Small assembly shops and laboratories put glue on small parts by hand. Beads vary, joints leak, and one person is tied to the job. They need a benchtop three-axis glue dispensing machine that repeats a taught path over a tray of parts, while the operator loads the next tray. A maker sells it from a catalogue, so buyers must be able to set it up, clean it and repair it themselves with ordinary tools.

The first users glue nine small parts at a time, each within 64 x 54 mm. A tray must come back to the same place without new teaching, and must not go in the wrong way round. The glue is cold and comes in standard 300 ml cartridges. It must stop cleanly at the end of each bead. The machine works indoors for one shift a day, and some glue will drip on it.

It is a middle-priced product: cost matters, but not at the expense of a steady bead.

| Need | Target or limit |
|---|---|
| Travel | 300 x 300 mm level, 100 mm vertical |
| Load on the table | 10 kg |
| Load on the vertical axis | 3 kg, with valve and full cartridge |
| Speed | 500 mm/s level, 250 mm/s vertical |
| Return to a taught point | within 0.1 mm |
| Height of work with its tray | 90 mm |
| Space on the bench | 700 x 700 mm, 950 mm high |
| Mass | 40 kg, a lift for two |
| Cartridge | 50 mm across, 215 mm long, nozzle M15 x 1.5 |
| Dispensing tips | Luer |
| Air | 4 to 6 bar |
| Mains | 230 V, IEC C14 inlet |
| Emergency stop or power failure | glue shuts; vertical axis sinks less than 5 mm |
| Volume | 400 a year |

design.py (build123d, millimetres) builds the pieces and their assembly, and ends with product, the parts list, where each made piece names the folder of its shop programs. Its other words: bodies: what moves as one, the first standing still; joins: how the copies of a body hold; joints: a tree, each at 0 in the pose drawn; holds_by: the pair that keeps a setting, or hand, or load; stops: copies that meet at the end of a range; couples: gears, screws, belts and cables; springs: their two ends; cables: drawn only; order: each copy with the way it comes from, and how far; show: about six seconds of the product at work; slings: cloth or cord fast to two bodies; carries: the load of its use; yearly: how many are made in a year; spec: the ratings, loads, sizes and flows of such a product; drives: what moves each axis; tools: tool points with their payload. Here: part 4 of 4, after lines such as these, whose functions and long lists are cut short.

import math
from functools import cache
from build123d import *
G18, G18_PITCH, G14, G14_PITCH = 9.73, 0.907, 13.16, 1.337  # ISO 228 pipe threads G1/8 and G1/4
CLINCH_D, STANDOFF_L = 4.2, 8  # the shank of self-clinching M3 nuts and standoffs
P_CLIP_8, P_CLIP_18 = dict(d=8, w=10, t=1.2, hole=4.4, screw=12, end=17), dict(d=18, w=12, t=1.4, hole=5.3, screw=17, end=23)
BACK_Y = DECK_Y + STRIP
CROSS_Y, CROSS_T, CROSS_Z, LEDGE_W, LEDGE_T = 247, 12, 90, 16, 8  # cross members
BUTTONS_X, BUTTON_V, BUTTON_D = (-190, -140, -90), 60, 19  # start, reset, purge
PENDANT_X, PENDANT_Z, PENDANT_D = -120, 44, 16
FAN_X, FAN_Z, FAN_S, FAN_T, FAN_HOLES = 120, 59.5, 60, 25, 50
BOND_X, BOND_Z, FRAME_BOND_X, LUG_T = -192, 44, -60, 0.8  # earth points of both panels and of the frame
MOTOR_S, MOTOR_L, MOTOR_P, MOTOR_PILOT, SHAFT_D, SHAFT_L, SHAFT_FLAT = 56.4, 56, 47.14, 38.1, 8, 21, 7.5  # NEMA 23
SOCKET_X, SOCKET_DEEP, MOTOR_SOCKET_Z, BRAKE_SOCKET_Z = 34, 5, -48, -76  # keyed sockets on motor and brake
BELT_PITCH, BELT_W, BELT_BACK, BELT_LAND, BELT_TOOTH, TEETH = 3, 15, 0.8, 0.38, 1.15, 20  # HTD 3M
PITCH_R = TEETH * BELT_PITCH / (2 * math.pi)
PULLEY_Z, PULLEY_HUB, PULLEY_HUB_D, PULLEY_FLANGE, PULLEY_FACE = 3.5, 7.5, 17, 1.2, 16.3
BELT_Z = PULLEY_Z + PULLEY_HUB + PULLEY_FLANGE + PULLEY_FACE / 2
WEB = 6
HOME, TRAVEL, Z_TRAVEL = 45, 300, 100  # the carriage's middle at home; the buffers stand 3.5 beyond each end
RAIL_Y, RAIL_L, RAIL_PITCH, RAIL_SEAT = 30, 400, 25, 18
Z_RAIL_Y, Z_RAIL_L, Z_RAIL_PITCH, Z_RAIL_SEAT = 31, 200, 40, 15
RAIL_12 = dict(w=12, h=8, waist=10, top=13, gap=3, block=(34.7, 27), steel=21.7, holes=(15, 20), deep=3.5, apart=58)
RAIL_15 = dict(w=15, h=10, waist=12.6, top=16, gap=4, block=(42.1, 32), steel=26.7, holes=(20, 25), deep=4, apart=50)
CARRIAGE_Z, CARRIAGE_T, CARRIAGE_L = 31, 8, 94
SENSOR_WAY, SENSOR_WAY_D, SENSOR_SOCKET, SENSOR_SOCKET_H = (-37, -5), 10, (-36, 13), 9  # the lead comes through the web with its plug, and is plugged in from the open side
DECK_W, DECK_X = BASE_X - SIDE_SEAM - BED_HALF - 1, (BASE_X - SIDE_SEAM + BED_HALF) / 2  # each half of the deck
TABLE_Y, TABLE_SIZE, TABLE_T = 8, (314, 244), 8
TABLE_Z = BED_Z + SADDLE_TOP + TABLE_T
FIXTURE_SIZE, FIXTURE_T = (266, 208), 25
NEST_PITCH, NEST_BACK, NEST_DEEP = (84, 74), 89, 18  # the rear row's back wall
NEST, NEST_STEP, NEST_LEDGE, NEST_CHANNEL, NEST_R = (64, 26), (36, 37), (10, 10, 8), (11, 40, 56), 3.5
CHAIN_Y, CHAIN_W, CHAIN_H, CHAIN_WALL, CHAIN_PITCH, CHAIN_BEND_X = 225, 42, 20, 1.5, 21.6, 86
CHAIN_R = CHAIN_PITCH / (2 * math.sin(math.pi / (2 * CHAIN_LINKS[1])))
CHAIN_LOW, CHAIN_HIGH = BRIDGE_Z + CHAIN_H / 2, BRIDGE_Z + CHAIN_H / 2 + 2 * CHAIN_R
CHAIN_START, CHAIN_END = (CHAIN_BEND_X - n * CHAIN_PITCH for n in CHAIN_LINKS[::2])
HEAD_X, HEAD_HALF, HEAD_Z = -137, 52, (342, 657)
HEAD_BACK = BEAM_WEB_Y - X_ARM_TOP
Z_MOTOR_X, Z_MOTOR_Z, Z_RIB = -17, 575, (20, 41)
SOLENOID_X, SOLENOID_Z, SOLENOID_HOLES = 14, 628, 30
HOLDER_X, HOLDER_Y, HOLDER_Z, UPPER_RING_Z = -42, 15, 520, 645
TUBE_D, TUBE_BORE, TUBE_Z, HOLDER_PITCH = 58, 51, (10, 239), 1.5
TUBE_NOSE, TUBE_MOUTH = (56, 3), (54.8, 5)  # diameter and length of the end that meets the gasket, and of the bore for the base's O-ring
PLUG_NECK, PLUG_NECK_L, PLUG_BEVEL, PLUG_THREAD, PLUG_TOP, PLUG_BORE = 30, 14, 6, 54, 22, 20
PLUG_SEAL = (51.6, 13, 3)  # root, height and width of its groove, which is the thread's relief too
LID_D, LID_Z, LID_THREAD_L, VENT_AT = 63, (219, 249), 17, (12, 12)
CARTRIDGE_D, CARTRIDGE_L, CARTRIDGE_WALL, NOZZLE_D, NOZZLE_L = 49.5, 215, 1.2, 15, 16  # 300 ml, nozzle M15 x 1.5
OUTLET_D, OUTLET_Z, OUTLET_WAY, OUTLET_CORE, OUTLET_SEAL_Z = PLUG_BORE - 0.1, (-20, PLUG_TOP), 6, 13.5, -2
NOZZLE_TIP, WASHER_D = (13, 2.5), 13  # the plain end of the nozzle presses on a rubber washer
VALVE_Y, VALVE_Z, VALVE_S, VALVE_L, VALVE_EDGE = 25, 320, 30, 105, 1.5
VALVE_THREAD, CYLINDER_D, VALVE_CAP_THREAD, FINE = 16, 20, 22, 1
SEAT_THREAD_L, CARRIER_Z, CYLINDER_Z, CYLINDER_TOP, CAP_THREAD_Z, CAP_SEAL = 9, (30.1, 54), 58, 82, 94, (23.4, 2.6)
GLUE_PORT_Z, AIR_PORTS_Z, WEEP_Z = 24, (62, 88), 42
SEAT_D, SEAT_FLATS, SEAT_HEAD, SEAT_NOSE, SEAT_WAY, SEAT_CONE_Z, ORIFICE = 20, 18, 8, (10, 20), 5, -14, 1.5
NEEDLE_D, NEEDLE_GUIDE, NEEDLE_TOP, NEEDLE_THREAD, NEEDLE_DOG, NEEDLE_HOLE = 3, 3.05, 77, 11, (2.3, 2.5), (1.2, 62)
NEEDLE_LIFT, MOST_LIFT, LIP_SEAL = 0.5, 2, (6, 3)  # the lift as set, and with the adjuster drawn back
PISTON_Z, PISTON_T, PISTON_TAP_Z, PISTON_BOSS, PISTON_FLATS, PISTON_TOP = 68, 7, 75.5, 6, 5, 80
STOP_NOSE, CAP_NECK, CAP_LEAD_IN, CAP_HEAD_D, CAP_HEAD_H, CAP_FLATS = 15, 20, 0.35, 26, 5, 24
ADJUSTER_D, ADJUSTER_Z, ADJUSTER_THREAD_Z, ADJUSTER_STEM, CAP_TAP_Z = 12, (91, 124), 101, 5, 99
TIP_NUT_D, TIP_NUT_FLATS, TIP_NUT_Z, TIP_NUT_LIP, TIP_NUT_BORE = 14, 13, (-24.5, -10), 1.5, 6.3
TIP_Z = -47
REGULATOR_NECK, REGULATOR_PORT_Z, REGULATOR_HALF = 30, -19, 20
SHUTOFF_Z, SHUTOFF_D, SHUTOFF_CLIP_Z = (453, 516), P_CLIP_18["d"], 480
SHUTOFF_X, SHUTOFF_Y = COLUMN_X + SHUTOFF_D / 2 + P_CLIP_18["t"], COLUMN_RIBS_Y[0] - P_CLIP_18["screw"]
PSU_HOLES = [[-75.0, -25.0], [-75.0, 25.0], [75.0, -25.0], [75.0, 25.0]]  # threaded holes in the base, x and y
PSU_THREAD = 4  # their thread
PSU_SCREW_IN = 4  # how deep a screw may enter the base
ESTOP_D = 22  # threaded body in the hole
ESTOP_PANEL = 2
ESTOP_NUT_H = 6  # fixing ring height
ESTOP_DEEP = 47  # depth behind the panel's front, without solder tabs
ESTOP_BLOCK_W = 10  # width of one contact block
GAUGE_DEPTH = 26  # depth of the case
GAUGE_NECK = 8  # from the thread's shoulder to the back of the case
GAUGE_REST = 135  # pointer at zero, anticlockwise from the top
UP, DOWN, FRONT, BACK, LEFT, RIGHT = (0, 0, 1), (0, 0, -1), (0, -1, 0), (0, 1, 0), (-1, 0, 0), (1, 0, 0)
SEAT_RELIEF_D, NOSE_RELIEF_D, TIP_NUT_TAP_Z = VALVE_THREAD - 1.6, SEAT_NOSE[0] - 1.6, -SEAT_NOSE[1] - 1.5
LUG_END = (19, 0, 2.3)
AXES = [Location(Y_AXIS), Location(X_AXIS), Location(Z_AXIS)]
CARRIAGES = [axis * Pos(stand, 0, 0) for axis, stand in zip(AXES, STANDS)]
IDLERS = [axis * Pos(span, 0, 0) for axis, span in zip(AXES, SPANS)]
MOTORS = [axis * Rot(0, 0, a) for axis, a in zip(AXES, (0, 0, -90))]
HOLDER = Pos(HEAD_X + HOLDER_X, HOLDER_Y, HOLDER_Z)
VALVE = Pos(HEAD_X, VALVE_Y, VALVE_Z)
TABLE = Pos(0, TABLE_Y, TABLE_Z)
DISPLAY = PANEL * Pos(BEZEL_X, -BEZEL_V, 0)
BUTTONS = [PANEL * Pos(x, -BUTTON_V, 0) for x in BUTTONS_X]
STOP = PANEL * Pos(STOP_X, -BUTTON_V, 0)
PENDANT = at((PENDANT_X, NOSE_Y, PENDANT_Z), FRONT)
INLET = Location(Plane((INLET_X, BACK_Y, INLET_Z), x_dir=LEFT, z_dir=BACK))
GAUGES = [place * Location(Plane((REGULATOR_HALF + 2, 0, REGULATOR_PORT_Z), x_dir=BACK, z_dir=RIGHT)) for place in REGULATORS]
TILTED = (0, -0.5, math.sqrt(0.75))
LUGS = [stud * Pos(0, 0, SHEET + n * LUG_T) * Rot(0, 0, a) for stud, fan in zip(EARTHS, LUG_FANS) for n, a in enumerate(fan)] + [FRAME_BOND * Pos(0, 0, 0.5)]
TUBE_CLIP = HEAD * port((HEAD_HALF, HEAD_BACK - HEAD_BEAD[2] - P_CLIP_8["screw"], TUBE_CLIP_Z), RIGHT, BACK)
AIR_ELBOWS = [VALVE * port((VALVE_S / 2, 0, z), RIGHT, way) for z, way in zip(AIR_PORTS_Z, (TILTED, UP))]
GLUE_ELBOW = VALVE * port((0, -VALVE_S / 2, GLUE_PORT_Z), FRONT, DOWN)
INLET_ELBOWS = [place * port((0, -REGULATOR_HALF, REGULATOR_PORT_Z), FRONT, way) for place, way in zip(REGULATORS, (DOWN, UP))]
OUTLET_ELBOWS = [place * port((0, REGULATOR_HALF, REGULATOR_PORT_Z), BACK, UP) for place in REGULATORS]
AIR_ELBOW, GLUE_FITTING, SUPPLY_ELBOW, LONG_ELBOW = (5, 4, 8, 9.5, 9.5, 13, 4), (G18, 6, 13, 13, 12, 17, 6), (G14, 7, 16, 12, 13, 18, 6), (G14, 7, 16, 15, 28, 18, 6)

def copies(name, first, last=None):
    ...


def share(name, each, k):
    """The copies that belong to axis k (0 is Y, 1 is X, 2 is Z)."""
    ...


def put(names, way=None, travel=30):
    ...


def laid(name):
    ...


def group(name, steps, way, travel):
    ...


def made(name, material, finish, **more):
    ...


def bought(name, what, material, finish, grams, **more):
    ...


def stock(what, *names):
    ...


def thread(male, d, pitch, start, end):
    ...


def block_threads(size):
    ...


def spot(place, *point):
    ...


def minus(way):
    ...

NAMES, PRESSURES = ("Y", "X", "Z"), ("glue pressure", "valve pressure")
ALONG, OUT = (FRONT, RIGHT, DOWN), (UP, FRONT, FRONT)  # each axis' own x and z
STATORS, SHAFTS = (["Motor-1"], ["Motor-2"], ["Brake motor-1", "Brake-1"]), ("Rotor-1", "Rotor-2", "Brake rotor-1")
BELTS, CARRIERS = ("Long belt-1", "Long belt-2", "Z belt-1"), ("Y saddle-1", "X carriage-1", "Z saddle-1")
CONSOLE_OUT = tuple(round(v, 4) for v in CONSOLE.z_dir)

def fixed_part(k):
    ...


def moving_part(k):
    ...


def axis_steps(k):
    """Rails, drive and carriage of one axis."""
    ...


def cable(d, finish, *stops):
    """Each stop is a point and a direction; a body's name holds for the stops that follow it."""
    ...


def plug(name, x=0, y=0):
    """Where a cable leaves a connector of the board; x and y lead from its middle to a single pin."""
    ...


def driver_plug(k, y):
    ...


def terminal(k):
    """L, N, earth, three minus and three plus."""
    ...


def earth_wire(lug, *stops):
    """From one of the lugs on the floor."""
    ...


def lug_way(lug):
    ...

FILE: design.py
def into_lug(lug):
    return spot(LUGS[lug], *LUG_END), minus(lug_way(lug))


def arch(start, end, rise, end_way):
    """Up from a plug, level across the base, and into the other end."""
    (a, _), across = start, Vector(end[0] - start[0][0], end[1] - start[0][1]).normalized()
    return start, ((a[0] + 25 * across.X, a[1] + 25 * across.Y, rise), (round(across.X, 3), round(across.Y, 3), 0)), (end, end_way)


def up_column(y, top_y, top_z, x=254.5):
    """From the base into the right column, up it, and out into the beam."""
    return ((180, y, 60), RIGHT), ((x - 20, y, 56), RIGHT), ((x, y, 76), UP), ((x, y, 130), UP), ((x, top_y, 400), UP), ((x, top_y, top_z - 20), UP), ((x - 20, top_y, top_z), LEFT)


def through_chain(y):
    return (((CHAIN_START - 12, y, CHAIN_LOW), RIGHT), ((CHAIN_BEND_X, y, CHAIN_LOW), RIGHT), ((CHAIN_BEND_X + CHAIN_R, y, CHAIN_LOW + CHAIN_R), UP),
            ((CHAIN_BEND_X, y, CHAIN_HIGH), LEFT), "head", ((CHAIN_END - 10, y, CHAIN_HIGH), LEFT))


def into_chain(y):
    return ((-60, y, CHAIN_LOW - 42), LEFT), ((CHAIN_START - 12, y, CHAIN_LOW - 42), LEFT), ((CHAIN_START - 33, y, CHAIN_LOW - 21), UP), *through_chain(y)


def hanging(y, lift, chain_y):
    """An air tube's loop behind the beam."""
    return (((200, y, 268 + lift), (-0.85, 0, -0.5)), ((120, y, 250 + lift), LEFT), ((25, y, 272 + lift), (-0.87, 0, 0.5)), ((-40, y, 332 + lift), (-0.62, 0, 0.78)),
            ((-150 - lift, y, 490), (-0.3, 0, 0.95)), ((-152 - lift, chain_y + 22, CHAIN_LOW - 1), (0.25, -0.9, 0.35)), *through_chain(chain_y))


def into_socket(k, z=MOTOR_SOCKET_Z):
    """A lead's plug in a motor or in the brake."""
    return spot(MOTORS[k], SOCKET_X - SOCKET_DEEP, 0, z), minus(tuple(round(v) for v in Plane(MOTORS[k]).x_dir))


def into_sensor(k):
    """Through the web, and in a loop to the home sensor's socket."""
    across, top = tuple(round(v) for v in Plane(AXES[k]).y_dir), WEB + SENSOR_SOCKET_H
    middle = [(a + b) / 2 for a, b in zip(SENSOR_WAY, SENSOR_SOCKET)]
    return ((spot(AXES[k], *SENSOR_WAY, 0), OUT[k]), (spot(AXES[k], *SENSOR_WAY, top), OUT[k]), (spot(AXES[k], *middle, top + math.dist(middle, SENSOR_WAY)), across),
            (spot(AXES[k], *SENSOR_SOCKET, top), minus(OUT[k])), (spot(AXES[k], *SENSOR_SOCKET, top - SOCKET_DEEP), minus(OUT[k])))


def valve_air(k):
    """Down the head's side to the clip; the loop below it has 40 mm more than the slide needs at its lowest."""
    mouth = AIR_ELBOWS[k] * Pos(AIR_ELBOW[5], 0, AIR_ELBOW[4])
    port_x, rise = HEAD_X + SOLENOID_X + 12 * k - 6, 26 * k
    x, y, z = spot(TUBE_CLIP, 2 - 4 * k, 0, P_CLIP_8["d"] / 2 + P_CLIP_8["t"])
    return cable(4, "clear", "head", ((port_x, HEAD_BACK + 8, SOLENOID_Z + 16), UP), ((port_x, HEAD_BACK + 8, 655), UP), (((port_x + x) / 2, 142 - 4 * k, 678 - 5 * k), (0.85, -0.5, 0)),
                 ((x, y + 28, 648), (0, -0.2, -1)), ((x, y, z + 40), DOWN), ((x, y, z - 10), DOWN),
                 "slide", ((x, 72, 368 + rise), FRONT), ((x, 38 + 8 * k, 396 + rise), (0, -0.5, 0.85)), ((x - 17, 8 + 22 * k, 422 + rise), (-0.9, -0.4, 0)),
                 (tuple(mouth.position), minus((TILTED, UP)[k])))


ALU, PROFILE, ALU_SHEET, STEEL, STAINLESS, PHENOLIC = "aluminium 6061-T6", "aluminium 6063-T6", "aluminium 5052-H32", "steel DC01", "stainless steel 303", "phenolic laminate"
WHITE, GREY, BLACK, ORANGE, BLACK_ANODISED = "#dedbd8 paint", "#c4bdbb paint", "#151515 paint", "#c4661c plastic", "#151515 anodised aluminium"
RAIL_12_NAME, RAIL_15_NAME = "profile rail and carriage miniature 12, standard, 400 long, 2.84 kN", "profile rail and carriage miniature 15, standard, 200 long, 4.61 kN"
MOTOR_NAME, STOP_NAME = "NEMA stepper motor 23, 56 x 56, D shaft 8, 1.2 N m, 2.8 A", "emergency stop button 22 mm, 40 mm head, twist release, 2 NC"
BRAKE_MOTOR_NAME = MOTOR_NAME + ", with spring-applied brake 1 N m, 24 V 9 W"
SUPPLY_NAME = "enclosed power supply 24 V 350 W, 14.6 A, 215 x 115 x 30"
GAUGE_NAME, CARTRIDGE_NAME = "back-entry pressure gauge 40, 0 to 10 bar, G1/8", "glue cartridge 300 ml, nozzle M15 x 1.5, with piston"
HOLDING = 1.2 / (PITCH_R / 1000)  # N at the belt from the motor's holding torque; half of it is usable in motion
DEGREES_A_MM = 360 / (TEETH * BELT_PITCH)
NEST_X = [i * NEST_PITCH[0] - HEAD_X for i in (-1, 0, 1)]
NEST_Y = [VALVE_Y - TABLE_Y - NEST_BACK + NEST[1] / 2 + j * NEST_PITCH[1] for j in range(3)]
DIP = TABLE_Z + FIXTURE_T - NEST_DEEP + 4 - VALVE_Z - TIP_Z
G18_MALE, G14_MALE = [thread(True, G18, G18_PITCH, 0, -6)], [thread(True, G14, G14_PITCH, 0, -7)]

product = {
    "name": "Three-axis glue dispensing robot",
    "yearly": 400,
    "pieces": {
        **made("Left side", PROFILE, WHITE), **made("Right side", PROFILE, WHITE), **made("Cross member", PROFILE, "aluminium"),
        **made("Deck", ALU_SHEET, WHITE), **made("Floor", STEEL, WHITE), **made("Front panel", ALU_SHEET, GREY), **made("Rear panel", STEEL, WHITE),
        **made("Bezel", "acrylic", "#1c4c94 plastic"), **made("Controller board", "FR4", "green plastic"),
        **made("Y bed", PROFILE, "aluminium"), **made("Y cover", PROFILE, "aluminium"), **made("Y end plate", ALU, "#55565a anodised aluminium"), **made("Y saddle", ALU, "aluminium"),
        **made("Table", ALU, "aluminium"), **made("Fixture", PHENOLIC, ORANGE), **made("Corner block", PHENOLIC, "#a8501c plastic"),
        **made("Tensioner", "mild steel S235", "zinc steel"), **made("Idler axle", STAINLESS, "stainless steel"), **made("Idler", ALU, "aluminium"),
        **made("Belt clamp", ALU, "aluminium"), **made("Flag", STEEL, "zinc steel"),
        **made("Left column", PROFILE, GREY), **made("Right column", PROFILE, GREY), **made("Left column cap", ALU_SHEET, WHITE), **made("Right column cap", ALU_SHEET, WHITE),
        **made("Beam", PROFILE, WHITE), **made("Motor hatch", ALU_SHEET, WHITE), **made("Beam cover", ALU_SHEET, GREY), **made("X carriage", ALU, "aluminium"),
        **made("Regulator bracket", STEEL, BLACK), **made("Head housing", PROFILE, GREY), **made("Head cover", ALU_SHEET, WHITE), **made("Chain bracket", STEEL, "zinc steel"),
        **made("Z saddle", PROFILE, "aluminium"), **made("Z plate", ALU, "aluminium"),
        **made("Lower holder bracket", ALU, "aluminium"), **made("Upper holder bracket", ALU, "aluminium"),
        **made("Holder base", ALU, BLACK_ANODISED, threads=[thread(True, PLUG_THREAD, HOLDER_PITCH, PLUG_TOP, PLUG_SEAL[1] + PLUG_SEAL[2] / 2)]),
        **made("Holder tube", ALU, BLACK_ANODISED, threads=[thread(False, PLUG_THREAD, HOLDER_PITCH, TUBE_Z[0] + TUBE_MOUTH[1], PLUG_TOP + 1),
                                                            thread(True, TUBE_D, HOLDER_PITCH, TUBE_Z[1] - TUBE_NOSE[1], LID_Z[0] - 1)]),
        **made("Holder cap", ALU, BLACK_ANODISED, threads=[thread(False, TUBE_D, HOLDER_PITCH, LID_Z[0], LID_Z[0] + LID_THREAD_L + 1)]),
        **made("Cap gasket", "rubber NBR", "black rubber"), **made("Outlet adapter", STAINLESS, "stainless steel"), **made("Valve mount", PHENOLIC, "#7a4a26 plastic"),
        **made("Valve body", ALU, "#b06a1e anodised aluminium", threads=[thread(False, VALVE_THREAD, FINE, 0, SEAT_THREAD_L), thread(False, VALVE_CAP_THREAD, FINE, VALVE_L - CAP_SEAL[1], CAP_THREAD_Z)]),
        **made("Valve seat", STAINLESS, "stainless steel", threads=[thread(True, VALVE_THREAD, FINE, 2, SEAT_THREAD_L - 1), thread(True, SEAT_NOSE[0], FINE, -SEAT_NOSE[1], TIP_NUT_Z[1])]),
        **made("Tip nut", "brass C360", "brass", threads=[thread(False, SEAT_NOSE[0], FINE, TIP_NUT_Z[1], TIP_NUT_TAP_Z)]),
        **made("Seal carrier", "acetal (POM)", "white plastic"),
        **made("Needle", "stainless steel 420", "ground steel", threads=[thread(True, 3, 0.5, NEEDLE_TOP - NEEDLE_DOG[1], NEEDLE_TOP - NEEDLE_THREAD)]),
        **made("Piston", "brass C360", "brass", threads=[thread(False, 3, 0.5, PISTON_Z, PISTON_TAP_Z)]), **made("Return spring", "stainless steel 304", "stainless steel"),
        **made("Valve cap", "brass C360", "nickel", threads=[thread(True, VALVE_CAP_THREAD, FINE, CAP_THREAD_Z + 0.5, VALVE_L - CAP_SEAL[1]), thread(False, ADJUSTER_D, FINE, VALVE_L + CAP_HEAD_H, CAP_TAP_Z)]),
        **made("Adjuster", STAINLESS, "stainless steel", threads=[thread(True, ADJUSTER_D, FINE, ADJUSTER_THREAD_Z, ADJUSTER_Z[1])]),

        **bought("Motor", MOTOR_NAME, "laminated steel", "black paint", 520), **bought("Rotor", MOTOR_NAME, "steel", "ground steel", 180),
        **bought("Brake motor", BRAKE_MOTOR_NAME, "laminated steel", "black paint", 520), **bought("Brake rotor", BRAKE_MOTOR_NAME, "steel", "ground steel", 200),
        **bought("Brake", BRAKE_MOTOR_NAME, "steel", "zinc steel", 340),
        **bought("Pulley", "timing pulley HTD 3M, 20 teeth, 15 mm belt, bore 8", "aluminium 6061", "aluminium", 14, threads=[thread(False, 3, 0.5, (SHAFT_D / 2, 0, PULLEY_HUB / 2), (PULLEY_HUB_D / 2, 0, PULLEY_HUB / 2))]),
        **bought("Long belt", "timing belt round-tooth 3 mm, 15 wide, endless, 840 long, 280 teeth", "rubber", "black rubber", 28, flexible=True),
        **bought("Z belt", "timing belt round-tooth 3 mm, 15 wide, endless, 438 long, 146 teeth", "rubber", "black rubber", 15, flexible=True),
        **bought("Rail", RAIL_12_NAME, "bearing steel", "ground steel", 260), **bought("Rail block", RAIL_12_NAME, "bearing steel", "ground steel", 34, threads=block_threads(RAIL_12)),
        **bought("Z rail", RAIL_15_NAME, "bearing steel", "ground steel", 212), **bought("Z block", RAIL_15_NAME, "bearing steel", "ground steel", 59, threads=block_threads(RAIL_15)),
        **bought("Bearing spacer", "bearing spacer ring for a 5 mm shaft, 2 long", "stainless steel", "stainless steel", 0.3),
        **bought("Idler screw", "flanged button head screw M3 x 5, ISO 7380-2", "steel", "blackened steel", 0.5, threads=[thread(True, 3, 0.5, 0, -5)]),
        **bought("Cover pad", "self-adhesive EPDM foam strip 5 x 4, cut to 120", "foam", "black rubber", 0.3),
        **bought("Lead grommet", "push-in rubber grommet for a 10 mm hole, bore 7.5, 6 long", "rubber", "black rubber", 0.4),
        **bought("Buffer pin", "hardened dowel pin 8 m6 x 40, steel, ISO 8734", "hardened steel", "ground steel", 16),
        **bought("Buffer", "rubber hose 7.5 x 14.5, cut to 20", "rubber", "black rubber", 3),
        **bought("Base edging", "rubber U-edging for 9 mm walls, cut to 150", "rubber", "black rubber", 2.5),
        **bought("Column edging", "rubber U-edging for 4.5 mm walls, cut to 182", "rubber", "black rubber", 2),
        **bought("Beam edging", "rubber U-edging for 3 mm walls, cut to 122", "rubber", "black rubber", 1.2),
        **bought("Foot", "rubber foot with stud 25 x 15, M6 x 12", "rubber", "black rubber", 14, threads=[thread(True, 6, 1, 0, 12)]),
        **bought("Home sensor", "slotted optical sensor 5 mm, 5 to 24 V, NPN, with socket", "PBT", "black plastic", 2.5),
        **bought("Cable chain", "cable chain 17 x 39 inside, R35, 23 links with end brackets", "PA6", "#1c1c1c plastic", 75, flexible=True),
        **bought("Power supply", SUPPLY_NAME, "aluminium", "aluminium", 760, threads=[thread(False, PSU_THREAD, 0.7, (x, y, 0), (x, y, PSU_SCREW_IN)) for x, y in PSU_HOLES]),
        **bought("Terminal cover", SUPPLY_NAME, "PC", "clear", 2.6),
        **bought("Stepper driver", "two-phase stepper driver 24 V DC, 4.2 A peak, 118 x 75.5 x 34", "aluminium", "black paint", 230),
        **bought("Display", "graphic LCD module 240 x 64 dots, 180 x 65, 5 V, backlit", "glass", "#6a55f0 plastic", 120),
        **bought("Push button", "panel push button 19 mm, momentary, flush, 5 A", "stainless steel", "stainless steel", 22, threads=[thread(True, BUTTON_D, 1, 0, -16)]),
        **bought("Button nut", "panel nut M19 x 1", "brass", "nickel", 3, threads=[thread(False, BUTTON_D, 1, 0, 3)]),
        **bought("Stop collar", STOP_NAME, "PA6", "yellow plastic", 14, threads=[thread(True, ESTOP_D, 1.5, -13, -0.5)]), **bought("Stop mushroom", STOP_NAME, "PA6", "red plastic", 14),
        **bought("Stop nut", STOP_NAME, "PA6", "grey plastic", 4, threads=[thread(False, ESTOP_D, 1.5, -ESTOP_PANEL - ESTOP_NUT_H, -ESTOP_PANEL)]),
        **bought("Stop contacts", STOP_NAME, "PA6", "grey plastic", 28),
        **bought("Pendant socket", "GX aviation connector, 16 mm panel socket, 5 pins, 125 V, 5 A", "zinc", "nickel", 11, threads=[thread(True, PENDANT_D, 1, 0, -11)]),
        **bought("Socket nut", "panel nut M16 x 1", "brass", "nickel", 1.3, threads=[thread(False, PENDANT_D, 1, 0, 2)]),
        **bought("Mains inlet", "IEC appliance inlet with switch and fuse T 5 A, C14, 10 A, screwed", "PA6", "black plastic", 30),
        **bought("Fan", "axial fan 60 x 60 x 25, 24 V 2 W, 38 m3/h", "PBT", "black plastic", 55),
        **bought("Earth lug", "ring terminal M4, 1.5 mm2", "copper", "tin", 1.2), **bought("Earth washer", "serrated lock washer DIN 6798 A 4.3", "spring steel", "zinc steel", 0.14),
        **bought("Solenoid valve", "pneumatic solenoid valve 5/2, 15 mm, push-in ports, 24 V DC 2 W", "aluminium", "aluminium", 55),
        **bought("Regulator", "air pressure regulator G1/4, 0.5 to 8.5 bar, relieving", "die-cast aluminium", "black plastic", 150,
                 threads=[thread(True, REGULATOR_NECK, 1.5, 0, 14), thread(False, G18, G18_PITCH, (REGULATOR_HALF + 2, 0, REGULATOR_PORT_Z), (REGULATOR_HALF - 9, 0, REGULATOR_PORT_Z)),
                          *[thread(False, G14, G14_PITCH, (0, s * REGULATOR_HALF, REGULATOR_PORT_Z), (0, s * (REGULATOR_HALF - 9), REGULATOR_PORT_Z)) for s in (-1, 1)]]),
        **bought("Regulator nut", "regulator panel nut M30 x 1.5", "acetal (POM)", "#8c1f28 plastic", 5, threads=[thread(False, REGULATOR_NECK, 1.5, 0, 11)]),
        **bought("Gauge stem", GAUGE_NAME, "brass", "brass", 23, threads=[thread(True, G18, G18_PITCH, 0, -8)]), **bought("Gauge case", GAUGE_NAME, "mild steel S235", "black paint", 47),
        **bought("Gauge dial", GAUGE_NAME, "aluminium", "white paint", 1.5), **bought("Gauge pointer", GAUGE_NAME, "aluminium", "black paint", 0.15),
        **bought("Twin elbow", "push-in twin elbow G1/4, 6 mm tube, swivelling, 10 bar", "PBT", "black plastic", 20, threads=G14_MALE),
        **bought("Long elbow", "push-in long elbow G1/4, 6 mm tube, swivelling, 10 bar", "PBT", "#23305e plastic", 24, threads=G14_MALE),
        **bought("Outlet elbow", "compact push-in elbow G1/4 for 6 mm tube, 10 bar", "PBT", "black plastic", 16, threads=G14_MALE),
        **bought("Glue elbow", "compact push-in elbow G1/8 for 6 mm tube, 10 bar", "PBT", "#2c44a0 plastic", 10, threads=G18_MALE),
        **bought("Air elbow", "compact push-in elbow M5 for 4 mm tube, all metal, 10 bar", "brass", "nickel", 6, threads=[thread(True, 5, 0.8, 0, -4)]),
        **bought("Straight fitting", "push-in pneumatic fitting G1/8, 6 mm tube, straight, 10 bar", "brass", "nickel", 9, threads=G18_MALE),
        **bought("Vent valve", "hand vent and relief valve M5, 7 bar", "brass", "nickel", 4, threads=[thread(True, 5, 0.8, 0, -4)]),
        **bought("Shutoff valve", "hand slide valve 3/2, G1/4, 8 mm tube, 10 bar", "aluminium", "black paint", 35, threads=[thread(False, G14, G14_PITCH, SHUTOFF_Z[0], SHUTOFF_Z[0] + 9)]),
        **bought("Air coupler", "quick coupler with plug G1/4, 6 mm tube, 10 bar", "brass", "brass", 65, threads=[thread(True, G14, G14_PITCH, 0, 8)]),
        **bought("Pipe clip", "nylon P-clip 18 mm, 12 wide, M5, black", "PA6", "black plastic", 2.2, flexible=True),
        **bought("Tube clip", "nylon P-clip 8 mm, 10 wide, M4, black", "PA6", "black plastic", 0.75, flexible=True),
        **bought("Cartridge", CARTRIDGE_NAME, "HDPE", "white plastic", 40, threads=[thread(True, NOZZLE_D, 1.5, 0, NOZZLE_TIP[1] - NOZZLE_L)]), **bought("Cartridge piston", CARTRIDGE_NAME, "HDPE", "white plastic", 6),
        **bought("Nozzle washer", "flat sealing washer 6 x 13 x 3, EPDM", "rubber EPDM", "black rubber", 0.4),
        **bought("Lip seal", "U-cup rod seal 3 x 6 x 3, FKM", "rubber FKM", "black rubber", 0.1),
        **bought("Dispensing tip", "dispensing tip 18 gauge, Luer hub", "PP", "#8a7466 plastic", 0.3),
        **bought("Long thumb screw", "knurled thumb screw M4 x 20, head 12 x 6", "stainless steel", "stainless steel", 7, threads=[thread(True, 4, 0.7, 0, -20)]),
        **bought("Short thumb screw", "knurled thumb screw M4 x 8, head 12 x 6", "stainless steel", "stainless steel", 6, threads=[thread(True, 4, 0.7, 0, -8)]),

        **stock("BEARING 685", "Bearing inner ring", "Bearing outer ring"), **stock("ISO2338 5x12", "Dowel"), **stock("ISO2338 4x20", "Mount dowel"),
        **stock("STANDOFF M3x8", "Standoff"), **stock("STUD M4x12", "Earth stud"), **stock("CLINCH M3", "Clinch nut"),
        **stock("ISO10511 M4", "Earth nut", "Fan nut"), **stock("ISO4032 M3", "Jack nut"), **stock("ISO4035 M12x1", "Lock nut"),
        **stock("ORING 7x1.5", "Adjuster O-ring", "Carrier O-ring"), **stock("ORING 9x1.5", "Small O-ring"), **stock("ORING 11x1.5", "Seat O-ring"),
        **stock("ORING 16x2", "Piston O-ring", "Adapter O-ring"), **stock("ORING 19.5x2", "Cap O-ring"), **stock("ORING 51x2", "Base O-ring"),
        **stock("ISO4017 M3x16", "Jack screw"), **stock("ISO4026 M3x5", "Pulley screw"),  # screws on pulleys, idlers and carriages go in with thread locker
        **stock("ISO4762 M3x8", "Block screw"), **stock("ISO4762 M3x10", "Rail screw", "Clamp screw", "Valve screw"), **stock("ISO4762 M3x20", "Solenoid screw"),
        **stock("ISO4762 M4x10", "Motor screw", "Tensioner screw"), **stock("ISO4762 M4x12", "Plate screw"), **stock("ISO4762 M4x14", "Housing screw"),
        **stock("ISO4762 M4x16", "Corner screw"), **stock("ISO4762 M4x20", "Mount screw"), **stock("ISO4762 M5x25", "Bed screw"),
        **stock("ISO4762 M6x12", "Column bolt"), **stock("ISO4762 M6x16", "Beam bolt"),
        **stock("ISO7380 M3x5", "Hatch screw", "Skirt screw", "Chain screw"), **stock("ISO7380 M3x8", "Sensor screw"),
        **stock("ISO7380 M3x6", "Driver screw", "Board screw", "Inlet screw", "Flag screw", "Cover screw"),
        **stock("ISO7380 M4x5", "Supply screw"), **stock("ISO7380 M4x8", "Floor screw", "Bracket screw", "Earth screw", "Tube clip screw"), **stock("ISO7380 M4x10", "Strip screw"),
        **stock("ISO7380 M4x16", "End plate screw"), **stock("ISO7380 M4x35", "Fan screw"), **stock("ISO7380 M5x10", "Clip screw"),
        **stock("ISO10642 M3x8", "Cap screw"), **stock("ISO10642 M4x16", "Holder screw"), **stock("ISO10642 M5x16", "Table screw"), **stock("ISO10642 M5x20", "Frame screw"),
    },
    "bodies": {
        "frame": ["Y bed-1"],
        "table": [*moving_part(0), "Table-1", *copies("Table screw", 1, 4), *copies("Corner block", 1, 4), *copies("Corner screw", 1, 8), *copies("Dowel", 8, 9), "Fixture-1"],
        "head": [*moving_part(1), *fixed_part(2), "Head housing-1", *copies("Housing screw", 1, 4), "Head cover-1", *copies("Cover screw", 5, 12), "Chain bracket-1",
                 *copies("Bracket screw", 1, 2), *copies("Chain screw", 3, 4), "Solenoid valve-1", *copies("Solenoid screw", 1, 2), "Tube clip-1", "Tube clip screw-1"],
        "slide": [*moving_part(2), "Z plate-1", *copies("Plate screw", 1, 4), "Lower holder bracket-1", "Upper holder bracket-1", *copies("Holder screw", 1, 4),
                  "Long thumb screw-1", "Short thumb screw-1", "Holder base-1", "Base O-ring-1", "Holder tube-1", "Holder cap-1", "Cap gasket-1", "Cartridge-1", "Cartridge piston-1",
                  "Outlet adapter-1", "Adapter O-ring-1", "Nozzle washer-1", *copies("Straight fitting", 1, 2), "Vent valve-1",
                  "Valve mount-1", *copies("Mount dowel", 1, 2), *copies("Mount screw", 1, 2), *copies("Valve screw", 1, 4), "Valve body-1", "Valve seat-1", "Seat O-ring-1",
                  "Seal carrier-1", *copies("Lip seal", 1, 2), "Small O-ring-1", "Carrier O-ring-1", "Return spring-1", "Valve cap-1", "Cap O-ring-1",
                  "Adjuster-1", "Adjuster O-ring-1", "Lock nut-1", "Dispensing tip-1", "Tip nut-1", *copies("Air elbow", 1, 2), "Glue elbow-1"],
        "needle": ["Needle-1", "Piston-1", "Piston O-ring-1"],
        **{f"{name} rotor": [SHAFTS[k], f"Pulley-{k + 1}", f"Pulley screw-{k + 1}"] for k, name in enumerate(NAMES)},
        **{f"{name} idler": [f"Idler-{k + 1}", *share("Bearing outer ring", 2, k)] for k, name in enumerate(NAMES)},
        **{name: [f"Gauge pointer-{k + 1}"] for k, name in enumerate(PRESSURES)},
    },
    "joins": [
        *[[f"Idler axle-{n}", f"Tensioner-{n}", "press"] for n in (1, 2, 3)],
        *[[ring, f"Idler-{k + 1}", "press"] for k in range(3) for ring in share("Bearing outer ring", 2, k)],
        *[[f"Dowel-{n + 1}", seat, "press"] for n, seat in enumerate(["Left side-1"] * 2 + ["Right side-1"] * 2 + ["Beam-1"] * 2 + ["Cross member-2"] + ["Table-1"] * 2)],
        *[[dowel, "Valve mount-1", "press"] for dowel in copies("Mount dowel", 1, 2)],
        *[[f"Buffer pin-{n + 1}", web, "press"] for n, web in enumerate(["Y bed-1"] * 2 + ["Beam-1"] * 2 + ["Head housing-1"] * 2)],
        *[[f"Lead grommet-{k + 1}", web, "press"] for k, web in enumerate(["Y bed-1", "Beam-1", "Head housing-1"])],
        *[[f"Buffer-{n}", f"Buffer pin-{n}", "press"] for n in range(1, 7)],
        # standoffs, nuts and studs are clinched: the sheet flows into their undercut
        *[[f"Standoff-{n}", "Floor-1" if n < 7 else "Front panel-1", "press"] for n in range(1, 11)],
        *[[f"Clinch nut-{n}", "Floor-1" if n < 15 else "Rear panel-1", "press"] for n in range(1, 17)],
        *[[f"Earth stud-{n + 1}", sheet, "press"] for n, sheet in enumerate(["Floor-1"] * 3 + ["Front panel-1", "Rear panel-1", "Deck-1", "Deck-2"])],
        ["Bezel-1", "Front panel-1", "glue"], ["Fixture-1", "Table-1", "rests"], ["Shutoff valve-1", "Pipe clip-1", "clamp"],
        *[[f"Cover pad-{n}", f"Y end plate-{n}", "glue"] for n in (1, 2)], ["Dispensing tip-1", "Valve seat-1", "press"],
    ],
    "joints": [
        {"name": "Y", "type": "slide", "on": "frame", "moves": "table", "at": spot(CARRIAGES[0], 0, RAIL_Y, CARRIAGE_Z), "axis": list(BACK),
         "range": [-TRAVEL / 2 - TABLE_Y, TRAVEL / 2 - TABLE_Y]},
        {"name": "X", "type": "slide", "on": "frame", "moves": "head", "at": spot(CARRIAGES[1], 0, RAIL_Y, CARRIAGE_Z), "axis": list(RIGHT),
         "range": [-TRAVEL / 2 - HEAD_X, TRAVEL / 2 - HEAD_X]},
        {"name": "Z", "type": "slide", "on": "head", "moves": "slide", "at": spot(CARRIAGES[2], 0, Z_RAIL_Y, CARRIAGE_Z), "axis": list(UP), "range": [-Z_TRAVEL, 0]},
        {"name": "valve", "type": "slide", "on": "slide", "moves": "needle", "at": spot(VALVE, 0, 0, WEEP_Z), "axis": list(UP), "range": [0, NEEDLE_LIFT]},
        *[{"name": f"{name} {wheel}", "type": "hinge", "on": "head" if k == 2 else "frame", "moves": f"{name} {wheel}", "at": spot(places[k], 0, 0, z), "axis": list(OUT[k])}
          for wheel, places, z in (("rotor", AXES, 0), ("idler", IDLERS, BELT_Z)) for k, name in enumerate(NAMES)],
        *[{"name": name, "type": "hinge", "on": "frame", "moves": name, "at": spot(place, 0, 0, GAUGE_NECK + GAUGE_DEPTH), "axis": list(LEFT), "range": [0, 2 * GAUGE_REST], "holds_by": "load"}
          for name, place in zip(PRESSURES, GAUGES)],
    ],
    "stops": [{"joint": "valve", "at": 0, "between": ["Needle-1", "Valve seat-1"]}, {"joint": "valve", "at": NEEDLE_LIFT, "between": ["Piston-1", "Adjuster-1"]}],
    "couples": [
        *[{"follows": f"{name} rotor", "drive": name, "ratio": sign * DEGREES_A_MM, "between": [f"Pulley-{k + 1}", f"Belt clamp-{k + 1}"], "belt": BELTS[k]}
          for k, (name, sign) in enumerate(zip(NAMES, (1, -1, 1)))],
        *[{"follows": f"{name} idler", "drive": f"{name} rotor", "between": [f"Idler-{k + 1}", f"Pulley-{k + 1}"], "belt": BELTS[k]} for k, name in enumerate(NAMES)],
    ],
    "drives": [
        *[{"joint": name, "by": [STATORS[k][0], SHAFTS[k]], "rated": round(HOLDING / 2), "peak": int(HOLDING), "speed": speed, "brake": name == "Z"}
          for k, (name, speed) in enumerate(zip(NAMES, (500, 500, 250)))],
        {"joint": "valve", "by": ["Valve body-1", "Piston-1"], "rated": 90, "peak": 125, "speed": 50},  # 5 and 6 bar on the piston, less spring and seals
    ],
    "tools": [{"on": "Dispensing tip-1", "at": spot(VALVE, 0, 0, TIP_Z), "payload_kg": 3}, {"on": "Table-1", "at": spot(TABLE, 0, 0, 0), "payload_kg": 10}],
    "slings": [["Cable chain-1", "frame", "head"]],  # a jointed chain, screwed to both, that rolls between them
    "springs": [
        {"copy": "Return spring-1", "from": ["needle", spot(VALVE, 0, 0, PISTON_Z + PISTON_T)], "to": ["slide", spot(VALVE, 0, 0, ADJUSTER_Z[0])]},
    ],
    # Supply rails
    #   230 V, 3.4 A at most: inlet with switch and fuse -> power supply; earth to the floor, and from there to supply, frame, both panels and both decks
    #   24 V, 14.6 A: power supply -> controller board, fuse 10 A
    #   24 V auxiliary, 0.8 A, fuse 1.5 A: 5 V converter, fan (0.1 A), both stop channels with their relays, and the brake (0.4 A)
    #   24 V switched, 6.5 A: two force-guided relays in series -> soft start -> three stepper drivers (2 A each) and, by a fuse of 0.5 A, the solenoid (0.1 A)
    #   5 V, 1 A: converter on the board -> processor, program memory, display, home sensors, drivers' inputs, pendant
    # Loads and inputs
    #   Y, X and Z motor (2.8 A a phase): stepper drivers 1, 2 and 3 (4.2 A peak), 4 x 0.75 mm2 with a plug at each end; X by the right column, Z on through the chain
    #   Z brake: the board's brake output, 2 x 0.5 mm2, by column and chain; it is fed through the stop button and shuts when either relay drops or the drivers' rail falls under 20 V. There are no encoders.
    #   Y, X and Z home sensor: the board's home inputs, three cores each, by the same ways
    #   solenoid: the board's transistor output, by column and chain; fan: the board's fan plug
    #   stop button: each NC contact has its own cable and relay; either cuts drivers and solenoid, and the valve springs shut. The relays hold themselves,
    #     and pull in only at the reset button, once the processor has seen that both had dropped
    #   start, reset and purge buttons, display and pendant socket: their plugs at the board's front edge
    "cables": [
        *[cable(2.5, colour, (spot(INLET, x, 14, -32), FRONT), ((terminal(k)[0], 175, terminal(k)[2]), FRONT), (terminal(k), FRONT)) for k, x, colour in ((0, -7, "brown plastic"), (1, 7, "blue plastic"))],
        earth_wire(0, ((-145, 205, 34), UP), (spot(INLET, 0, -11, -32), BACK)),
        earth_wire(1, ((terminal(2)[0], 172, 28), (0, -0.7, 0.7)), (terminal(2), FRONT)),
        earth_wire(2, ((-99, 242, 45), UP), ((-95, CROSS_Y, 75), (0.3, 0, 0.95)), into_lug(11)),
        earth_wire(3, ((-140, 188, 28), (-0.8, -0.3, 0.5)), ((-180, 195, 60), (-0.3, 0.7, 0.6)), ((BOND_X, 240, 78), BACK), into_lug(8)),
        earth_wire(4, ((-180, -220, 22), FRONT), ((-158, -285, 40), (0.2, -1, 0.2)), into_lug(7)),
        earth_wire(5, ((-148, -84, 50), UP), ((-115, -65, 104), (0.9, 0.4, 0)), ((60, 30, 104), (0.9, 0.4, 0)), ((125, 58, 112), (0.9, -0.2, 0.3)), into_lug(10)),
        earth_wire(6, ((-180, -63, 36), UP), ((-165, -70, 95), (0.5, 0, 0.85)), ((-DECK_X, -45, 120), BACK), into_lug(9)),
        *[cable(3, colour, (terminal(k), BACK), ((terminal(k)[0], 180, 54), UP), ((terminal(k)[0], 150, 80), FRONT), ((-130 + x, -80, 72), FRONT), (plug("supply", x)[0], DOWN))
          for k, x, colour in ((7, -2.5, "red plastic"), (4, 2.5, "black plastic"))],
        *[cable(4.5, "red plastic", *arch(plug(f"power {name}"), driver_plug(k, 18), 58 + 6 * k, RIGHT)) for k, name in enumerate(NAMES)],
        *[cable(4, "grey plastic", *arch(plug(f"step {name}"), driver_plug(k, -30), 52 + 12 * k, RIGHT)) for k, name in enumerate(NAMES)],
        cable(6, "black rubber", (driver_plug(0, 36), LEFT), ((70, -80, 30), BACK), ((30, 60, 40), (-0.3, 1, 0.2)), into_socket(0)),
        cable(6, "black rubber", (driver_plug(1, 36), LEFT), ((72, 50, 45), BACK), ((80, 160, 60), (0.3, 1, 0)), *up_column(194, 238, 467), into_socket(1)),
        cable(6, "black rubber", (driver_plug(2, 36), LEFT), ((82, 172, 45), BACK), ((112, 201, 58), RIGHT), *up_column(201, 226, 476), *into_chain(224.5),
              ((-146, 224, 609), (-1, 0, 0.15)), ((-192, 214, 612), (-0.95, -0.3, 0)), ((-213, 202, 594), (0, -0.45, -0.9)), ((-191, 194, Z_MOTOR_Z), RIGHT), into_socket(2)),
        cable(3, "black rubber", plug("brake"), ((8, -105, 92), (0.3, 1, 0)), ((90, 150, 72), (0.5, 1, 0)), *up_column(184, 232, 484), *into_chain(230),
              ((-146, 230, 607), (-1, 0, 0.1)), ((-184, 228, 602), (-0.85, -0.1, -0.5)), ((-202, 225, 586), (0, -0.2, -1)), ((-191, 222, Z_MOTOR_Z), RIGHT), into_socket(2, BRAKE_SOCKET_Z)),
        cable(3, "grey plastic", plug("home Y"), ((-42, -105, 75), BACK), ((-45, 200, 70), BACK), ((-22, 232, 72), (0.9, 0, 0.4)), ((-5, 232, 95), UP), *into_sensor(0)),
        cable(3, "grey plastic", plug("home X"), ((-20, -105, 85), (0.3, 1, 0)), ((60, 150, 80), (0.5, 1, 0)), *up_column(207, 221, 486), ((-120, 228, 503), LEFT), ((-215, 228, 503), LEFT),
              ((-232, 226, 482), DOWN), ((-232, 208, 462), FRONT), *into_sensor(1)),
        cable(3, "grey plastic", plug("home Z"), ((-5, -105, 90), (0.3, 1, 0)), ((70, 150, 85), (0.5, 1, 0)), *up_column(211, 213, 482), *into_chain(215.5),
              ((-142, 213, 608), (-0.95, -0.25, 0.2)), ((-159, 192, 612), FRONT), *into_sensor(2)),
        cable(3, "black rubber", plug("solenoid"), ((21, -105, 95), (0.3, 1, 0)), ((80, 150, 90), (0.5, 1, 0)), *up_column(188, 217, 488), *into_chain(219),
              ((-146, 217, 611), (-0.95, -0.2, 0.25)), ((-182, 196, 616), (-0.6, -0.8, 0.1)), ((-193, 168, 627), (0, -0.95, 0.3)), ((HEAD_X + SOLENOID_X - 52, HEAD_BACK + 8, SOLENOID_Z + 3), RIGHT)),
        *[cable(1.2, colour, plug("fan", y=-1.25 * s), ((-130, -110, 74 + 2 * s), (0.5, 1, 0)), ((45, 150, 45 + 2 * s), (0.5, 1, 0)), ((FAN_X - FAN_S / 2, BACK_Y - 14, FAN_Z + 3 * s), RIGHT))
          for s, colour in ((1, "red plastic"), (-1, "black plastic"))],
        cable(1.5, "grey plastic", *arch(plug("display"), spot(DISPLAY, 0, -25, -STANDOFF_L - 10), 52, CONSOLE_OUT)),
        *[cable(4, "yellow plastic", plug(name), ((plug(name)[0][0] + 28, -213 + 3 * s, 55), (1, -0.3, 0)), ((150, -225 + 3 * s, 62), RIGHT), (spot(STOP, s * ESTOP_BLOCK_W / 2, 0, -ESTOP_DEEP), CONSOLE_OUT))
          for s, name in ((-1, "stop A"), (1, "stop B"))],
        *[cable(2.5, "white plastic", plug("buttons"), ((plug("buttons")[0][0] + (x + 104) / 4, -212, 52), (0, -1, 0)), (spot(place, 0, 0, -37), CONSOLE_OUT)) for x, place in zip(BUTTONS_X, BUTTONS)],
        cable(4, "grey plastic", *arch(plug("pendant"), spot(PENDANT, 0, 0, -11), 50, FRONT)),
        # air: the shop's line -> shutoff valve -> coupler -> both regulators -> cartridge cap, and solenoid -> valve, which it holds shut at rest; glue: cartridge -> valve
        cable(6, "clear", ((SHUTOFF_X, SHUTOFF_Y, SHUTOFF_Z[0] - 50), DOWN), ((300, 164, 345), (0.4, 0, -0.9)), ((342, 160, 245), DOWN), ((324, 164, 216), LEFT),
              (spot(INLET_ELBOWS[0], 28, 5.5, 13), UP), (spot(INLET_ELBOWS[0], 16, 5.5, 13), UP)),
        cable(6, "clear", (spot(INLET_ELBOWS[0], 16, -5.5, 13), DOWN), (spot(INLET_ELBOWS[1], 16, 0, 28), DOWN)),

        cable(6, "clear", (spot(OUTLET_ELBOWS[1], 16, 0, 13), UP), ((296, 255, 225), (-0.2, 0.6, 0.75)), ((250, 283, 258), (-1, 0, 0.1)), *hanging(283, 0, 241.2),
              ((-160, 241, 606), (-1, -0.05, 0.25)), ((-190, 212, 621), (0, -0.95, 0.3)), ((-168, 182, 631), (1, -0.15, 0.2)),
              ((-128, 176, 641), (0.9, -0.3, 0.35)), ((-106, 163, 672), (0.1, -0.3, 0.95)),
              "slide", ((-114, 135, 722), (-0.2, -0.4, 0.9)), ((-133, 105, 786), (-0.3, -0.55, 0.78)), ((-160, 58, 832), (-0.5, -0.86, 0)), (spot(HOLDER, 0, 0, LID_Z[1] + 25), DOWN), (spot(HOLDER, 0, 0, LID_Z[1] + 12), DOWN)),
        cable(6, "clear", (spot(OUTLET_ELBOWS[0], 16, 0, 13), UP), ((296, 252, 318), (-0.3, 0.9, 0.2)), ((250, 275, 318), (-0.85, 0, -0.5)), *hanging(275, 8, 235),
              ((-146, 235, 610), (-0.95, 0, 0.3)), ((-164, 218, 618), (0, -0.95, 0.25)), ((-145, 201, 623), (1, 0, 0.15)),
              ((HEAD_X + SOLENOID_X, 180, SOLENOID_Z), FRONT), ((HEAD_X + SOLENOID_X, HEAD_BACK + 20, SOLENOID_Z), FRONT)),
        valve_air(0), valve_air(1),
        cable(6, "clear", "slide", (spot(HOLDER, 0, 0, OUTLET_Z[0] - 12), DOWN), ((HEAD_X + HOLDER_X, 8, 324), DOWN), ((HEAD_X + HOLDER_X / 2, 3, 303), RIGHT),
              (spot(GLUE_ELBOW, 23, 0, 12), UP), (spot(GLUE_ELBOW, 15, 0, 12), UP)),
    ],
    "order": [
        put("Left side-1"), put(copies("Cross member", 1, 2), RIGHT), put(copies("Frame screw", 1, 4), LEFT, 25), put("Right side-1", RIGHT, 50), put(copies("Frame screw", 5, 8), RIGHT, 25),
        put(copies("Dowel", 1, 2), LEFT, 15), put(copies("Dowel", 3, 4), RIGHT, 15),
        put("Earth washer-1", DOWN, 10), put("Earth lug-12", DOWN, 10), put("Earth screw-1", DOWN, 12),
        put("Dowel-7", UP, 15), put("Y bed-1", UP, 40), put(copies("Bed screw", 1, 4), UP, 30), *axis_steps(0),
        *group("electrics", [put("Floor-1"), put(copies("Standoff", 1, 6) + copies("Earth stud", 1, 3) + copies("Clinch nut", 9, 14), DOWN, 15),
                             put(copies("Clinch nut", 1, 4), BACK, 10), put(copies("Clinch nut", 5, 8), FRONT, 10),
                             put(["Power supply-1", "Terminal cover-1"], UP), put(copies("Supply screw", 1, 4), DOWN, 10),
                             put(copies("Stepper driver", 1, 3), UP), put(copies("Driver screw", 1, 6), UP, 10), put("Controller board-1", UP), put(copies("Board screw", 1, 6), UP, 10),
                             *[put(lug, UP, 15) for lug in copies("Earth lug", 1, 7)], put(copies("Earth nut", 1, 3), UP, 15)], DOWN, 50),
        put(copies("Floor screw", 1, 6) + copies("Foot", 1, 4), DOWN, 15),
        put("Left column-1", LEFT), put(copies("Column bolt", 1, 4), LEFT, 45),
        *group("beam", [put("Beam-1"), put(copies("Dowel", 5, 6), LEFT, 15), *axis_steps(1), put("Motor hatch-1", BACK), put(copies("Hatch screw", 1, 4), BACK, 10)], RIGHT, 30),
        put(copies("Beam bolt", 1, 4), LEFT, 45), put("Right column-1", RIGHT), put(copies("Column bolt", 5, 8) + copies("Beam bolt", 5, 8), RIGHT, 45),
        laid("Base edging-1"), laid("Column edging-1"), laid("Beam edging-1"), put(["Left column cap-1", "Right column cap-1"], UP), put(copies("Cap screw", 1, 4), UP, 12),
        put("Beam cover-1", FRONT), put(copies("Cover screw", 1, 4), FRONT, 10), put("Cable chain-1", UP), put(copies("Chain screw", 1, 2), UP, 10),
        put("Head housing-1", FRONT), put(copies("Housing screw", 1, 4), FRONT, 20),
        put("Solenoid valve-1", BACK), put(copies("Solenoid screw", 1, 2), BACK, 25), *axis_steps(2),
        put("Chain bracket-1", RIGHT, 50), put(copies("Bracket screw", 1, 2), BACK, 12), put(copies("Chain screw", 3, 4), UP, 25),
        put("Head cover-1", FRONT, 100), put(copies("Cover screw", 5, 8), UP, 10), put(copies("Cover screw", 9, 12), DOWN, 10), put("Tube clip-1", RIGHT, 15), put("Tube clip screw-1", RIGHT, 12),
        *group("Z plate", [put("Z plate-1"), put(["Lower holder bracket-1", "Upper holder bracket-1"], FRONT), put(copies("Holder screw", 1, 4), BACK, 20)], FRONT, 30),
        put(copies("Plate screw", 1, 4), FRONT, 15),
        *group("valve", [
            put("Valve body-1"),
            *group("seal pack", [put("Seal carrier-1"), put("Lip seal-1", DOWN, 10), put("Lip seal-2", UP, 10), put("Small O-ring-1", DOWN, 15), put("Carrier O-ring-1", UP, 15)], DOWN, 60),
            *group("seat", [put("Valve seat-1"), put("Seat O-ring-1", UP, 25)], DOWN, 35),
            *group("needle", [put("Needle-1"), put("Piston-1", UP, 15), put("Piston O-ring-1", UP, 15)], UP, 130),
            *group("valve cap", [put("Valve cap-1"), put("Cap O-ring-1", DOWN, 35)], UP, 40), put("Return spring-1", UP, 40),
            *group("adjuster", [put("Adjuster-1"), put("Adjuster O-ring-1", DOWN, 20)], UP, 35), put("Lock nut-1", UP, 20),
            put(copies("Air elbow", 1, 2), RIGHT, 10), put("Glue elbow-1", FRONT, 10), put("Dispensing tip-1", DOWN, 10), put("Tip nut-1", DOWN, 40),
            *group("mount", [put("Valve mount-1"), put(copies("Mount dowel", 1, 2), BACK, 20)], BACK, 30), put(copies("Valve screw", 1, 4), BACK, 20)], FRONT, 30),
        put(copies("Mount screw", 1, 2), FRONT, 25),
        *group("holder", [
            put("Holder base-1"), put("Base O-ring-1", UP, 15), put("Holder tube-1", UP, 20),
            *group("cartridge", [put("Outlet adapter-1"), put("Adapter O-ring-1", DOWN, 25), put("Straight fitting-2", DOWN, 10), put("Nozzle washer-1", UP, 20), put(["Cartridge-1", "Cartridge piston-1"], UP, 20)], UP, 280),
            *group("lid", [put("Holder cap-1"), put("Cap gasket-1", DOWN, 30), put(["Straight fitting-1", "Vent valve-1"], UP, 10)], UP, 30)], UP, 180),
        put(["Long thumb screw-1", "Short thumb screw-1"], FRONT, 25),
        put(copies("Regulator bracket", 1, 2), RIGHT), put(copies("Bracket screw", 3, 6), RIGHT, 12),
        *[step for k, inlet in ((1, "Twin elbow-1"), (2, "Long elbow-1")) for step in (
            {"put": [f"Regulator-{k}"], "path": [[0, 0, -58], [60, 0, 0]]}, put(f"Regulator nut-{k}", UP, 18) | {"path": [[0, 0, 57], [60, 0, 0]]}, put(inlet, FRONT, 10), put(f"Outlet elbow-{k}", BACK, 10))],
        *[put([f"Gauge stem-{k}", f"Gauge case-{k}", f"Gauge dial-{k}", f"Gauge pointer-{k}"], RIGHT, 15) for k in (1, 2)],
        *group("air inlet", [put("Shutoff valve-1"), put("Pipe clip-1", UP, 50), put("Air coupler-1", DOWN, 12)], RIGHT, 20), put("Clip screw-1", RIGHT, 15),
        *[step for n in (1, 2) for step in (
            {"group": f"deck {n}", "steps": [put(f"Deck-{n}"), put(f"Earth stud-{n + 5}", UP, 15), put(f"Earth lug-{n + 9}", DOWN, 15), put(f"Earth nut-{n + 5}", DOWN, 15)]},
            {"put": [f"@deck {n}"], "path": [[0, 0, 15], [0, -540, 0]]})],
        *group("back", [put("Rear panel-1"), put(copies("Clinch nut", 15, 16), FRONT, 10), put("Earth stud-5", BACK, 15), put("Mains inlet-1", BACK, 40), put(copies("Inlet screw", 1, 2), BACK, 10),
                        put("Fan-1", FRONT), put(copies("Fan screw", 1, 4), BACK, 40), put(copies("Fan nut", 1, 4), FRONT, 12), put("Earth lug-9", FRONT, 15), put("Earth nut-5", FRONT, 15)], BACK, 50),
        *group("console", [put("Front panel-1"), put(copies("Standoff", 7, 10), CONSOLE_OUT, 12), put("Earth stud-4", FRONT, 15),
                           put("Display-1", minus(CONSOLE_OUT)), put(copies("Board screw", 7, 10), minus(CONSOLE_OUT), 10),
                           put("Bezel-1", CONSOLE_OUT), put(copies("Push button", 1, 3), CONSOLE_OUT, 45), put(copies("Button nut", 1, 3), minus(CONSOLE_OUT), 45),
                           put(["Stop collar-1", "Stop mushroom-1"], CONSOLE_OUT), put("Stop nut-1", minus(CONSOLE_OUT)), put("Stop contacts-1", minus(CONSOLE_OUT)),
                           put("Pendant socket-1", FRONT), put("Socket nut-1", BACK, 15), put("Earth lug-8", BACK, 15), put("Earth nut-4", BACK, 15)], FRONT, 80),
        put(copies("Strip screw", 1, 8), UP, 15), put(copies("Skirt screw", 1, 4), FRONT, 10), put(copies("Skirt screw", 5, 8), BACK, 10),
        *group("rear end plate", [put("Y end plate-2"), put("Cover pad-2", FRONT, 10)], BACK, 30), put(copies("End plate screw", 3, 4), BACK, 20), put("Y cover-1", FRONT, 500),
        *group("front end plate", [put("Y end plate-1"), put("Cover pad-1", BACK, 10)], FRONT, 30), put(copies("End plate screw", 1, 2), FRONT, 20),
        *group("table", [put("Table-1"), put(copies("Dowel", 8, 9), UP, 15)], UP, 20), put(copies("Table screw", 1, 4), UP, 20), put(copies("Corner block", 1, 4), UP, 20), put(copies("Corner screw", 1, 8), UP, 35), put("Fixture-1", UP, 20),
    ],
    "show": [
        {"move": {"X": NEST_X[0], "Y": NEST_Y[0]}, "seconds": 0.6},
        *[step for i, j in ((0, 0), (1, 1), (2, 2)) for step in (
            {"move": {"X": NEST_X[i] - 18, "Y": NEST_Y[j]}, "seconds": 0.6}, {"move": {"Z": DIP}, "seconds": 0.4}, {"move": {"valve": NEEDLE_LIFT}, "seconds": 0.1},
            {"move": {"X": NEST_X[i] + 18}, "seconds": 0.4, "steady": True}, {"move": {"valve": 0}, "seconds": 0.1}, {"move": {"Z": -45}, "seconds": 0.3})],
        {"move": {"X": 0, "Y": -120, "Z": 0}, "seconds": 1.0}, {"move": {"Y": 0}, "seconds": 0.7},
    ],
    "carries": [{"on": ["Table-1"], "newtons": 100}],
    "spec": {
        "grams": 30000,
        "volts": 230, "watts": 350,
        "loads": [{"on": "Z plate-1", "newtons": 30, "way": list(DOWN)}, {"in": "Holder tube-1", "bar": 6}, {"in": "Valve body-1", "bar": 6}],
        "flows": [{"of": "glue", "bar": 4, "in": spot(VALVE, 0, -8, GLUE_PORT_Z), "out": spot(VALVE, 0, 0, -SEAT_NOSE[1] - 4), "open": {"valve": NEEDLE_LIFT}, "shut": {"valve": 0}}],
    },
}
